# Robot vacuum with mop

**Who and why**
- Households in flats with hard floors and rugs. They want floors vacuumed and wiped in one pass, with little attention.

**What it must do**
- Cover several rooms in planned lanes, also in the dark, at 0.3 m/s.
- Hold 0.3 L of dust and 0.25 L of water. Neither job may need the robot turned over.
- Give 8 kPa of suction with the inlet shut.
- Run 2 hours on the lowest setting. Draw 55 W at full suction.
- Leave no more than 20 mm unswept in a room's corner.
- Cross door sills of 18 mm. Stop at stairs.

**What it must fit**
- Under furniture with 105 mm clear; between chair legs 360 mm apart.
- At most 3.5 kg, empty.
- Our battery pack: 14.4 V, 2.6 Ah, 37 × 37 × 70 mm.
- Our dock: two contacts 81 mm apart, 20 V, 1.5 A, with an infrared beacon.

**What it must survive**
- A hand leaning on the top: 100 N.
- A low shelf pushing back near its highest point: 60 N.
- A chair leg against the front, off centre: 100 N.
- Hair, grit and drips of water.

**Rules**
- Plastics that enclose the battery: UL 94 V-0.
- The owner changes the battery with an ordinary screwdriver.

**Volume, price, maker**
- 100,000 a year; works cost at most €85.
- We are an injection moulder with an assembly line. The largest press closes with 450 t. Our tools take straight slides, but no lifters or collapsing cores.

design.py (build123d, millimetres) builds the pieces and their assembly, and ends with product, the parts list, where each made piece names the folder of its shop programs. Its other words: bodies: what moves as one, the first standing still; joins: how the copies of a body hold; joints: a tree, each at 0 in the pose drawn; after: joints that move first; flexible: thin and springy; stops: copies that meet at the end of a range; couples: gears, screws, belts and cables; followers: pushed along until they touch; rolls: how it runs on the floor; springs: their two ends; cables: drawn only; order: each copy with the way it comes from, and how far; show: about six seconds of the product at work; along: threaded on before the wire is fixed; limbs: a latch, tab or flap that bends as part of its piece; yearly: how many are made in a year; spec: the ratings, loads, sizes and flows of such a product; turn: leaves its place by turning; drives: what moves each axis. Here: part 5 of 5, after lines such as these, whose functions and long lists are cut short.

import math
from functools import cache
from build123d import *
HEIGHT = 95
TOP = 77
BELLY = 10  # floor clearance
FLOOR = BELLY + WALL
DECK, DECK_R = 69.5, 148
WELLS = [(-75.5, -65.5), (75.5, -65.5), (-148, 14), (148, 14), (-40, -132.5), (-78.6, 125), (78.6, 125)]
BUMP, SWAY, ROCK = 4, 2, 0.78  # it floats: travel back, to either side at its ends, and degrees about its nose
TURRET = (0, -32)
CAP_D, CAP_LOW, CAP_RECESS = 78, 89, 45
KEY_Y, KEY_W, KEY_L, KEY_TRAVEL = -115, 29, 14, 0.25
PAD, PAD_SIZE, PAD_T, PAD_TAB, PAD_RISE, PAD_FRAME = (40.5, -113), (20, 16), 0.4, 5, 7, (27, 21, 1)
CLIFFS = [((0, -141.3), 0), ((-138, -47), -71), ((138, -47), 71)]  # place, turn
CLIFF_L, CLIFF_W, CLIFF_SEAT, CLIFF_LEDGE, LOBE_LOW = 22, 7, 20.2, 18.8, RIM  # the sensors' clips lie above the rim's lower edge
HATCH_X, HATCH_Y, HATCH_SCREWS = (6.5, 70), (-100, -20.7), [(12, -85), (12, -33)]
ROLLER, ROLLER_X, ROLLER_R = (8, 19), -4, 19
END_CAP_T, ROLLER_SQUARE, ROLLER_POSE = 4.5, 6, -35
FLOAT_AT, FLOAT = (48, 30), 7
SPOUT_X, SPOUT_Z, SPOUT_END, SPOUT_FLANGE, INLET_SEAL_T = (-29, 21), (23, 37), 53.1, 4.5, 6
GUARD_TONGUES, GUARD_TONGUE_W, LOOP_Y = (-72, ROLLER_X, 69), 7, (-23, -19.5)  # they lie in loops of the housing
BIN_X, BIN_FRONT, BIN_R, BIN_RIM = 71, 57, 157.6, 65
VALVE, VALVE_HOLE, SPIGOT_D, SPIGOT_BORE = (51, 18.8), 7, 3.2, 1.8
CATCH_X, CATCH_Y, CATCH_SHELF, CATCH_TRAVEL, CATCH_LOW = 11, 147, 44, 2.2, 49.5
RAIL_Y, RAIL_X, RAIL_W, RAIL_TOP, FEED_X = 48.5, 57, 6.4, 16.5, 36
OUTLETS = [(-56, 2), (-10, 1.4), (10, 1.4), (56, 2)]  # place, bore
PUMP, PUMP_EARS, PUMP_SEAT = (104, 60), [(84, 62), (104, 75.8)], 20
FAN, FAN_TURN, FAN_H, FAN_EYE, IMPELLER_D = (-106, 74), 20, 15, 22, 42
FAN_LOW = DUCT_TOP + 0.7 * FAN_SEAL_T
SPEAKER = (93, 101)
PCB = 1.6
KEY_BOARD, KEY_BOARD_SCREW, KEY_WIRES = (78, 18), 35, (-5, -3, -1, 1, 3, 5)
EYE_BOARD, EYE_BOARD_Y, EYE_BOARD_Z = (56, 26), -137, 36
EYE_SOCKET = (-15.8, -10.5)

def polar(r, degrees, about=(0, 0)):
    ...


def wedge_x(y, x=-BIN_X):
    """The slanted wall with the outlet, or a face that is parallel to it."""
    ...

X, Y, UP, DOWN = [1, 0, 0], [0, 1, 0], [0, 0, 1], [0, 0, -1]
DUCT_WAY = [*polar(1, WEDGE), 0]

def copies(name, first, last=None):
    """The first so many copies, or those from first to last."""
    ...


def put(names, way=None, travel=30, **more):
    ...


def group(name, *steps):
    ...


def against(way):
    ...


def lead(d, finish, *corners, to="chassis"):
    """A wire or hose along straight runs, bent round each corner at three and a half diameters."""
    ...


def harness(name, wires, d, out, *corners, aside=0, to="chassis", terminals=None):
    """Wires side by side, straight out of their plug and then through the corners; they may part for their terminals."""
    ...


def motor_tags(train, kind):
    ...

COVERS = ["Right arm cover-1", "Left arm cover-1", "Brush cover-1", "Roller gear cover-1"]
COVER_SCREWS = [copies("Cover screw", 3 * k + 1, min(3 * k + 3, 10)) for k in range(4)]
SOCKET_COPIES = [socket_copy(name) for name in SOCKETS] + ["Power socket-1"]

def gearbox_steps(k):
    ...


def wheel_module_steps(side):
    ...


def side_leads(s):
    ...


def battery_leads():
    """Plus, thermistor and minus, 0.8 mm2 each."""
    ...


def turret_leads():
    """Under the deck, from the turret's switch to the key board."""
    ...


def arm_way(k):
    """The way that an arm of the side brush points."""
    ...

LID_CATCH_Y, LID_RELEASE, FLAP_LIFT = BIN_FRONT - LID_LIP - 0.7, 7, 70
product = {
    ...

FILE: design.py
    # Rails: PACK 14.4 V, 5 A in use and 8 A with every motor at its limit, from the battery's 10 A blades and plug through fuse F1, 8 A.
    #   DOCK 20 V, 1.5 A, from the pads through a diode to the BQ24610 charger: 1 A to 16.8 V, and only while the pack's thermistor reads 0 to 45 C.
    #   +5V, 2 A, from a step-down converter that PACK or DOCK feeds, so that a flat robot starts on its dock; +3V3, 0.8 A, from a regulator behind it.
    #   The converter runs while the power key, the dock or the processor holds it on; off, the robot draws 0.1 mA, and the fan's feed is cut.
    #   There is no stop button: the processor disables the bridges on a drop, a lift, a stalled wheel or a jammed roller. It pulses the 12 V motors down from PACK.
    # Each wheel: DRV8870 bridge on PACK, limited to 1 A; its encoder and its drop switch are processor inputs; all on its 8-way socket.
    # Roller: DRV8870 bridge on PACK, limited to 1.65 A; the processor reads its shunt. Side brush: MOSFET on PACK behind a resettable fuse, 0.7 A at stall.
    # Fan: PACK through a MOSFET, 2.8 A, with speed command and tacho. Pump: MOSFET on +5V. Loudspeaker: amplifier on +5V. Lidar: +5V, motor command, serial data to the Linux module.
    # Drop sensors and front sensors: +3V3, emitters pulsed by MOSFETs, one processor input for each receiver. Bumper, turret switch and keys: processor inputs.
    "cables": [
        *side_leads(-1), *side_leads(1),
        *battery_leads(), *turret_leads(),
        *harness("side brush", 2, 1.1, 12, (-86, -96, 56.7), (-56, -89, 56.7), terminals=motor_tags("side brush", "brush")),
        *harness("roller", 2, 1.3, 20, (52, -36, 62), (52, -14, 62), (27, 8, 62), to="roller housing", terminals=motor_tags("roller", "roller")),
        *harness("fan", 6, 1, 8, (-72.5, -44, 66.5), (-74, -18, 66.5), (-84, 10, 65.2), (-84, FAN[1], 65.2), (FAN[0] + 12.5, FAN[1], 65.2)),
        *harness("lidar", 4, 0.9, 8, (-43.2, -50, 60)),
        *harness("pump and speaker", 2, 1.1, 8, (66, -44, 66), (68, -19, 66), (91, -15, 66), (91, 46, 66), (140, 47, 46), (143, 57, 24), (PUMP[0] + 32, PUMP[1], 24), aside=2),
        *harness("pump and speaker", 2, 0.9, 8, (62, -42, 66), (64, -15, 66), (90.6, -10, 63.5), (91, 48, 63.5), (90, 87, 50), (SPEAKER[0], SPEAKER[1] - 9, 28), (SPEAKER[0], SPEAKER[1] - 9, FLOOR + 3.9), aside=-2),
        *harness("front sensors", 8, 0.8, 5.6, (EYE_SOCKET[0], -133.6, 33.2), (EYE_SOCKET[0], -141, 33.2), (EYE_SOCKET[0], -141, EYE_BOARD_Z + EYE_BOARD[1] / 2 + EYE_SOCKET[1] - 2)),
        *harness("keys", 6, 0.7, 5.5, (55, -133.5, 68.6), (55, -94, 68.6), (0, -94, 68.6), (0, -101, 68.6), (0, -105, 65), (0, -111, 65),
                 terminals=[(x, KEY_Y, DECK - PCB) for x in KEY_WIRES]),  # 140 long: it is plugged in with the top held 90 above the chassis
        *harness("front drop sensor", 4, 0.8, 5.6, (11, -133.6, 36), (6, CLIFFS[0][0][1], 31), (6, CLIFFS[0][0][1], CLIFF_SEAT + 9), aside=-0.5),
        *harness("pads", 1, 1.3, 5.5, (39, -133.5, 36), (PAD[0] - 8, PAD[1] - 4, 28), (PAD[0] - 8, PAD[1], FLOOR + PAD_T), aside=1),
        *harness("pads", 1, 1.3, 5.5, (37, -133.5, 48), (-PAD[0] + 8, -122, 48), (-PAD[0] + 8, PAD[1], 28), (-PAD[0] + 8, PAD[1], FLOOR + PAD_T), aside=-1),
        lead(4, "clear", (VALVE[0], RAIL_Y, VALVE[1] + 9), (VALVE[0], RAIL_Y + 1.5, 50), (PUMP[0] - 6, RAIL_Y + 2.5, 50), (PUMP[0] - 6, PUMP[1] - 8, PUMP_SEAT + 20)),  # silicone hose 2 x 4, tank to pump
        lead(4, "clear", (PUMP[0] + 6, PUMP[1] - 8, PUMP_SEAT + 20), (PUMP[0] + 6, RAIL_Y + 2.5, 57), (FEED_X, RAIL_Y + 2, 57), (FEED_X, RAIL_Y, VALVE[1] + 9)),  # pump to rail
    ],
    "order": [
        *wheel_module_steps(-1), *wheel_module_steps(1),
        group("bushed cover", put("Brush cover-1"), put("Axle bush-3", UP)),
        group("brush drive", *gearbox_steps(2), put("Axle-3", DOWN), put("@bushed cover", DOWN), put(COVER_SCREWS[2], DOWN)),
        group("bushed roller cover", put(COVERS[3]), put("Roller bush-2", against(X))),
        group("roller drive", *gearbox_steps(3), put("Roller pin-2", X), put("@bushed roller cover", X), put(COVER_SCREWS[3], X)),
        group("roller unit", put("Roller housing-1"), put("@roller drive", X, 60), put(copies("Gear case screw", 2), X), put("Inlet seal-1", Y)),
        group("caster set", put("Caster fork-1"), put("Caster shaft-1", UP), put("Caster roller-1", DOWN), put("Caster pin-1", X, 40)),
        group("duct", put("Fan duct-1"), put("Duct seal-1", DUCT_WAY), put("Fan seal-1", UP)),
        group("fan unit", put(["Fan casing-1", "Fan motor-1", "Impeller-1"]), put(copies("Grommet", 3), UP), put("Exhaust foam-1", [*polar(1, 90 + FAN_TURN), 0])),
        group("main electronics", put("Main board-1"), put(SOCKET_COPIES, UP)),
        group("front electronics", put("Sensor board-1"), put("Sensor socket-1", against(Y)), put("Sensor hood-1", against(Y))),
        group("key electronics", put("Key board-1"), *[put([f"Key switch-{k}", f"Key plunger-{k}"], UP) for k in (1, 2)]),
        group("turret electronics", put("Turret board-1"), put(["Key switch-3", "Key plunger-3"], UP)),
        group("turret guard", put("Turret cage-1"), put("Turret cap-1", UP)),
        group("top", put("Upper housing-1"), put("@key electronics", DOWN, 70), put(copies("Key board screw", 2), DOWN, 70), put("@turret electronics", DOWN, 70), put(copies("Turret board screw", 2), DOWN, 70),
              put("@turret guard", UP), put(copies("Turret screw", 4), UP), put("Key-1", UP), put("Key-2", UP), put("Top panel-1", UP, 40)),
        group("glazed bumper", put("Bumper-1"), put("Window-1", against(Y))),
        group("banded strip", put("Bumper strip-1"), put("Rubbing band-1", UP)),
        group("roller bearing", put("Bearing cap-1"), put("Roller bush-1", X)),
        group("main brush", put("Roller core-1"), *[put(fin, [0, *polar(1, 90 + ROLLER_POSE + 90 * k)]) for k, fin in enumerate(("Blade-1", "Bristle row-1", "Blade-2", "Bristle row-2"))],
              put("Drive cap-1", X), put("Idle cap-1", against(X)), put("Roller pin-1", against(X)), put("Felt washer-1", against(X)), put("@roller bearing", against(X))),
        group("roller guard", put("Guard-1"), put("Guard lip-1", DOWN), put("Lip strip-1", DOWN), put(copies("Lip screw", 4), DOWN)),
        *[group(f"tufted arm {k + 1}", put(f"Brush arm-{k + 1}"), put(f"Tuft-{k + 1}", arm_way(k))) for k in range(3)],
        group("three-arm brush", put("Brush hub-1"), *[put(f"@tufted arm {k + 1}", arm_way(k)) for k in range(3)]),
        group("tail axle", put("Tail pin-1"), put("Tail roller-1", X)),
        group("edged pad", put("Mop pad-1"), put("Pad edging-1", UP)),
        group("mop", put("Mop plate-1"), put(copies("Mop magnet", 3, 4), UP), *[put([f"Hook tape-{k}", f"Loop tape-{k}"], DOWN) for k in (1, 2, 3)], put("@edged pad", DOWN)),
        group("sealed filter", put(["Filter-1", "Filter screen-1"]), put("Filter seal-1", against(X))),
        group("sealed lid", put("Bin lid-1"), put("Lid seal-1", DOWN), put(copies("Lid pin", 2), X, 20)),
        group("drawer", put("Bin-1"), put(copies("Mop magnet", 2), DOWN), put("@tail axle", DOWN), put("Tank valve-1", against(Y)), put("Inlet flap-1", path=[[0, 10, 0], [0, 0, 60]]),
              put("Latch spring-1", UP), put("Bin latch-1", UP), put("Tank cover-1", UP), put("Fill plug-1", UP), put("@sealed filter", UP, 70), put("@sealed lid", UP)),
        put("Chassis-1"),
        put(copies("Charging pad", 2), DOWN), put(copies("Drop sensor", 3), UP, 70), put("Water rail-1", UP, 70), put([f"Speaker {part}-1" for part in ("basket", "cone", "gasket", "terminals")], UP, 70),
        put("@caster set", DOWN, 50), put("Caster clip-1", path=[[0, -7, 0], [0, 0, 40]]),
        put("@right wheel module", UP, 80), put("@left wheel module", UP, 80), put(copies("Module screw", 6), UP, 70),
        put("@brush drive", UP, 70), put(copies("Brush case screw", 2), UP, 70),
        *[put([f"Microswitch-{k}", f"Switch lever-{k}"], UP, 50) for k in (1, 2)], put(copies("Switch screw", 2), UP, 50),
        put("@roller unit", UP, 70), put(copies("Pivot clamp", 2), UP, 50), put(copies("Clamp screw", 2), UP, 50),
        put("@duct", UP, 70), put(copies("Duct screw", 2), UP, 70), put("@fan unit", UP, 50), put(copies("Fan screw", 3), UP, 50), put("Pump-1", UP, 70), put(copies("Pump screw", 2), UP, 70),
        put("Battery contacts-1", UP), put("Inner chassis-1", UP, 70), put(copies("Inner chassis screw", 3), UP, 70),
        put(["Lidar base-1", "Lidar head-1", "Lidar motor-1", "Lidar pulley-1", "Lidar belt-1"], UP, 40), put(copies("Lidar screw", 4), UP, 50),
        put("@main electronics", UP), put(copies("Board screw", 4), UP), put("@front electronics", UP, 50),
        put("@drawer", Y, 130), put("@top", UP, 90), put(copies("Body screw", len(WELLS)), DOWN, 70),
        put(copies("Return spring", 2), against(Y), 40), put("@glazed bumper", against(Y), 170), put("@banded strip", DOWN), put(copies("Strip screw", 6), DOWN),
        put("Battery-1", DOWN, 60), put("Battery hatch-1", turn={"at": [HATCH_X[1], 0, BELLY], "axis": against(Y), "angle": 35}, path=[[-8, 0, -5.6], [0, 0, -30]]), put(copies("Hatch screw", 2), DOWN),
        put("@main brush", path=[[-4.3, 0, 0], [0, 0, -50]]), put("@roller guard", turn={"at": [0, LOOP_Y[1], FLOOR + 1], "axis": against(X), "angle": 23}, path=[[0, 1.4, -1], [0, 1.6, -4], [0, 0, -30]]),
        put("@three-arm brush", DOWN), put("Hub screw-3", DOWN), put("Hub cap-1", DOWN),
        put("@mop", DOWN),
    ],
    "show": [
        {"move": {"power key": KEY_TRAVEL}, "seconds": 0.2},
        {"move": {"power key": 0, "lidar": 360, "fan": 1440, "caster": 180}, "seconds": 0.8},
        {"move": {"roll": 240, "lidar": 1440, "fan": 7200, "roller": 2160, "side brush": 900}, "seconds": 2.4, "steady": True},
        {"move": {"bumper.slide": BUMP / 2, "bumper.turn": ROCK, "roller housing": FLOAT, "lidar": 1620, "side brush": 1020, "roller": 2520}, "seconds": 0.4},
        {"move": {"roll": 0, "bumper.slide": 0, "bumper.turn": 0, "roller housing": 0, "caster": 0, "lidar": 2520, "fan": 12600, "roller": 3960, "side brush": 1680}, "seconds": 1.6},
        {"move": {"latch": CATCH_TRAVEL}, "seconds": 0.2},
        {"move": {"bin": 120}, "seconds": 0.6},
        {"move": {"lid catch": LID_RELEASE}, "seconds": 0.1},
        {"move": {"bin lid": 80}, "seconds": 0.4},
        {"move": {"bin lid": 0}, "seconds": 0.3},
        {"move": {"lid catch": 0}, "seconds": 0.1},
        {"move": {"bin": 0}, "seconds": 0.6},
        {"move": {"latch": 0}, "seconds": 0.1},
    ],
    "spec": {
        "size": [None, None, HEIGHT], "grams": 3140, "volts": 14.4, "watts": 55, "run_hours": 2,  # watts at full suction, hours at the lowest
        "loads": [{"on": "Top panel-1", "newtons": 100, "way": DOWN, "at": [0, 40, TOP]},  # a hand leans on it
                  {"on": "Turret cap-1", "newtons": 60, "way": Y, "at": [0, TURRET[1] - CAP_D / 2, CAP_LOW + 2]},  # it runs under a low shelf
                  {"on": "Bumper-1", "newtons": 100, "way": Y, "at": [70, -142, 48]}],  # it runs into a chair's leg
        "flows": [{"of": "air", "in": [ROLLER_X, SPOUT_END - 15, sum(SPOUT_Z) / 2], "out": [-40, FAN[1] + 20, 30], "open": {"flap": FLAP_LIFT}, "bore": 12},  # roller to bin
                  {"of": "air", "in": [wedge_x(FAN[1]) + 1, FAN[1], 24], "out": [*polar(8, 0, FAN), FAN_LOW + 1], "bore": 8},  # filter to fan
                  {"of": "water", "in": [VALVE[0], BIN_FRONT + 10, VALVE[1]], "out": [VALVE[0], RAIL_Y, VALVE[1] + 8], "bore": 1},  # tank to the pump's hose
                  {"of": "water", "in": [FEED_X, RAIL_Y, VALVE[1] + 8], "out": [OUTLETS[0][0], RAIL_Y, BELLY + 1], "bore": 1}],  # the pump's hose to the mop
    },
}
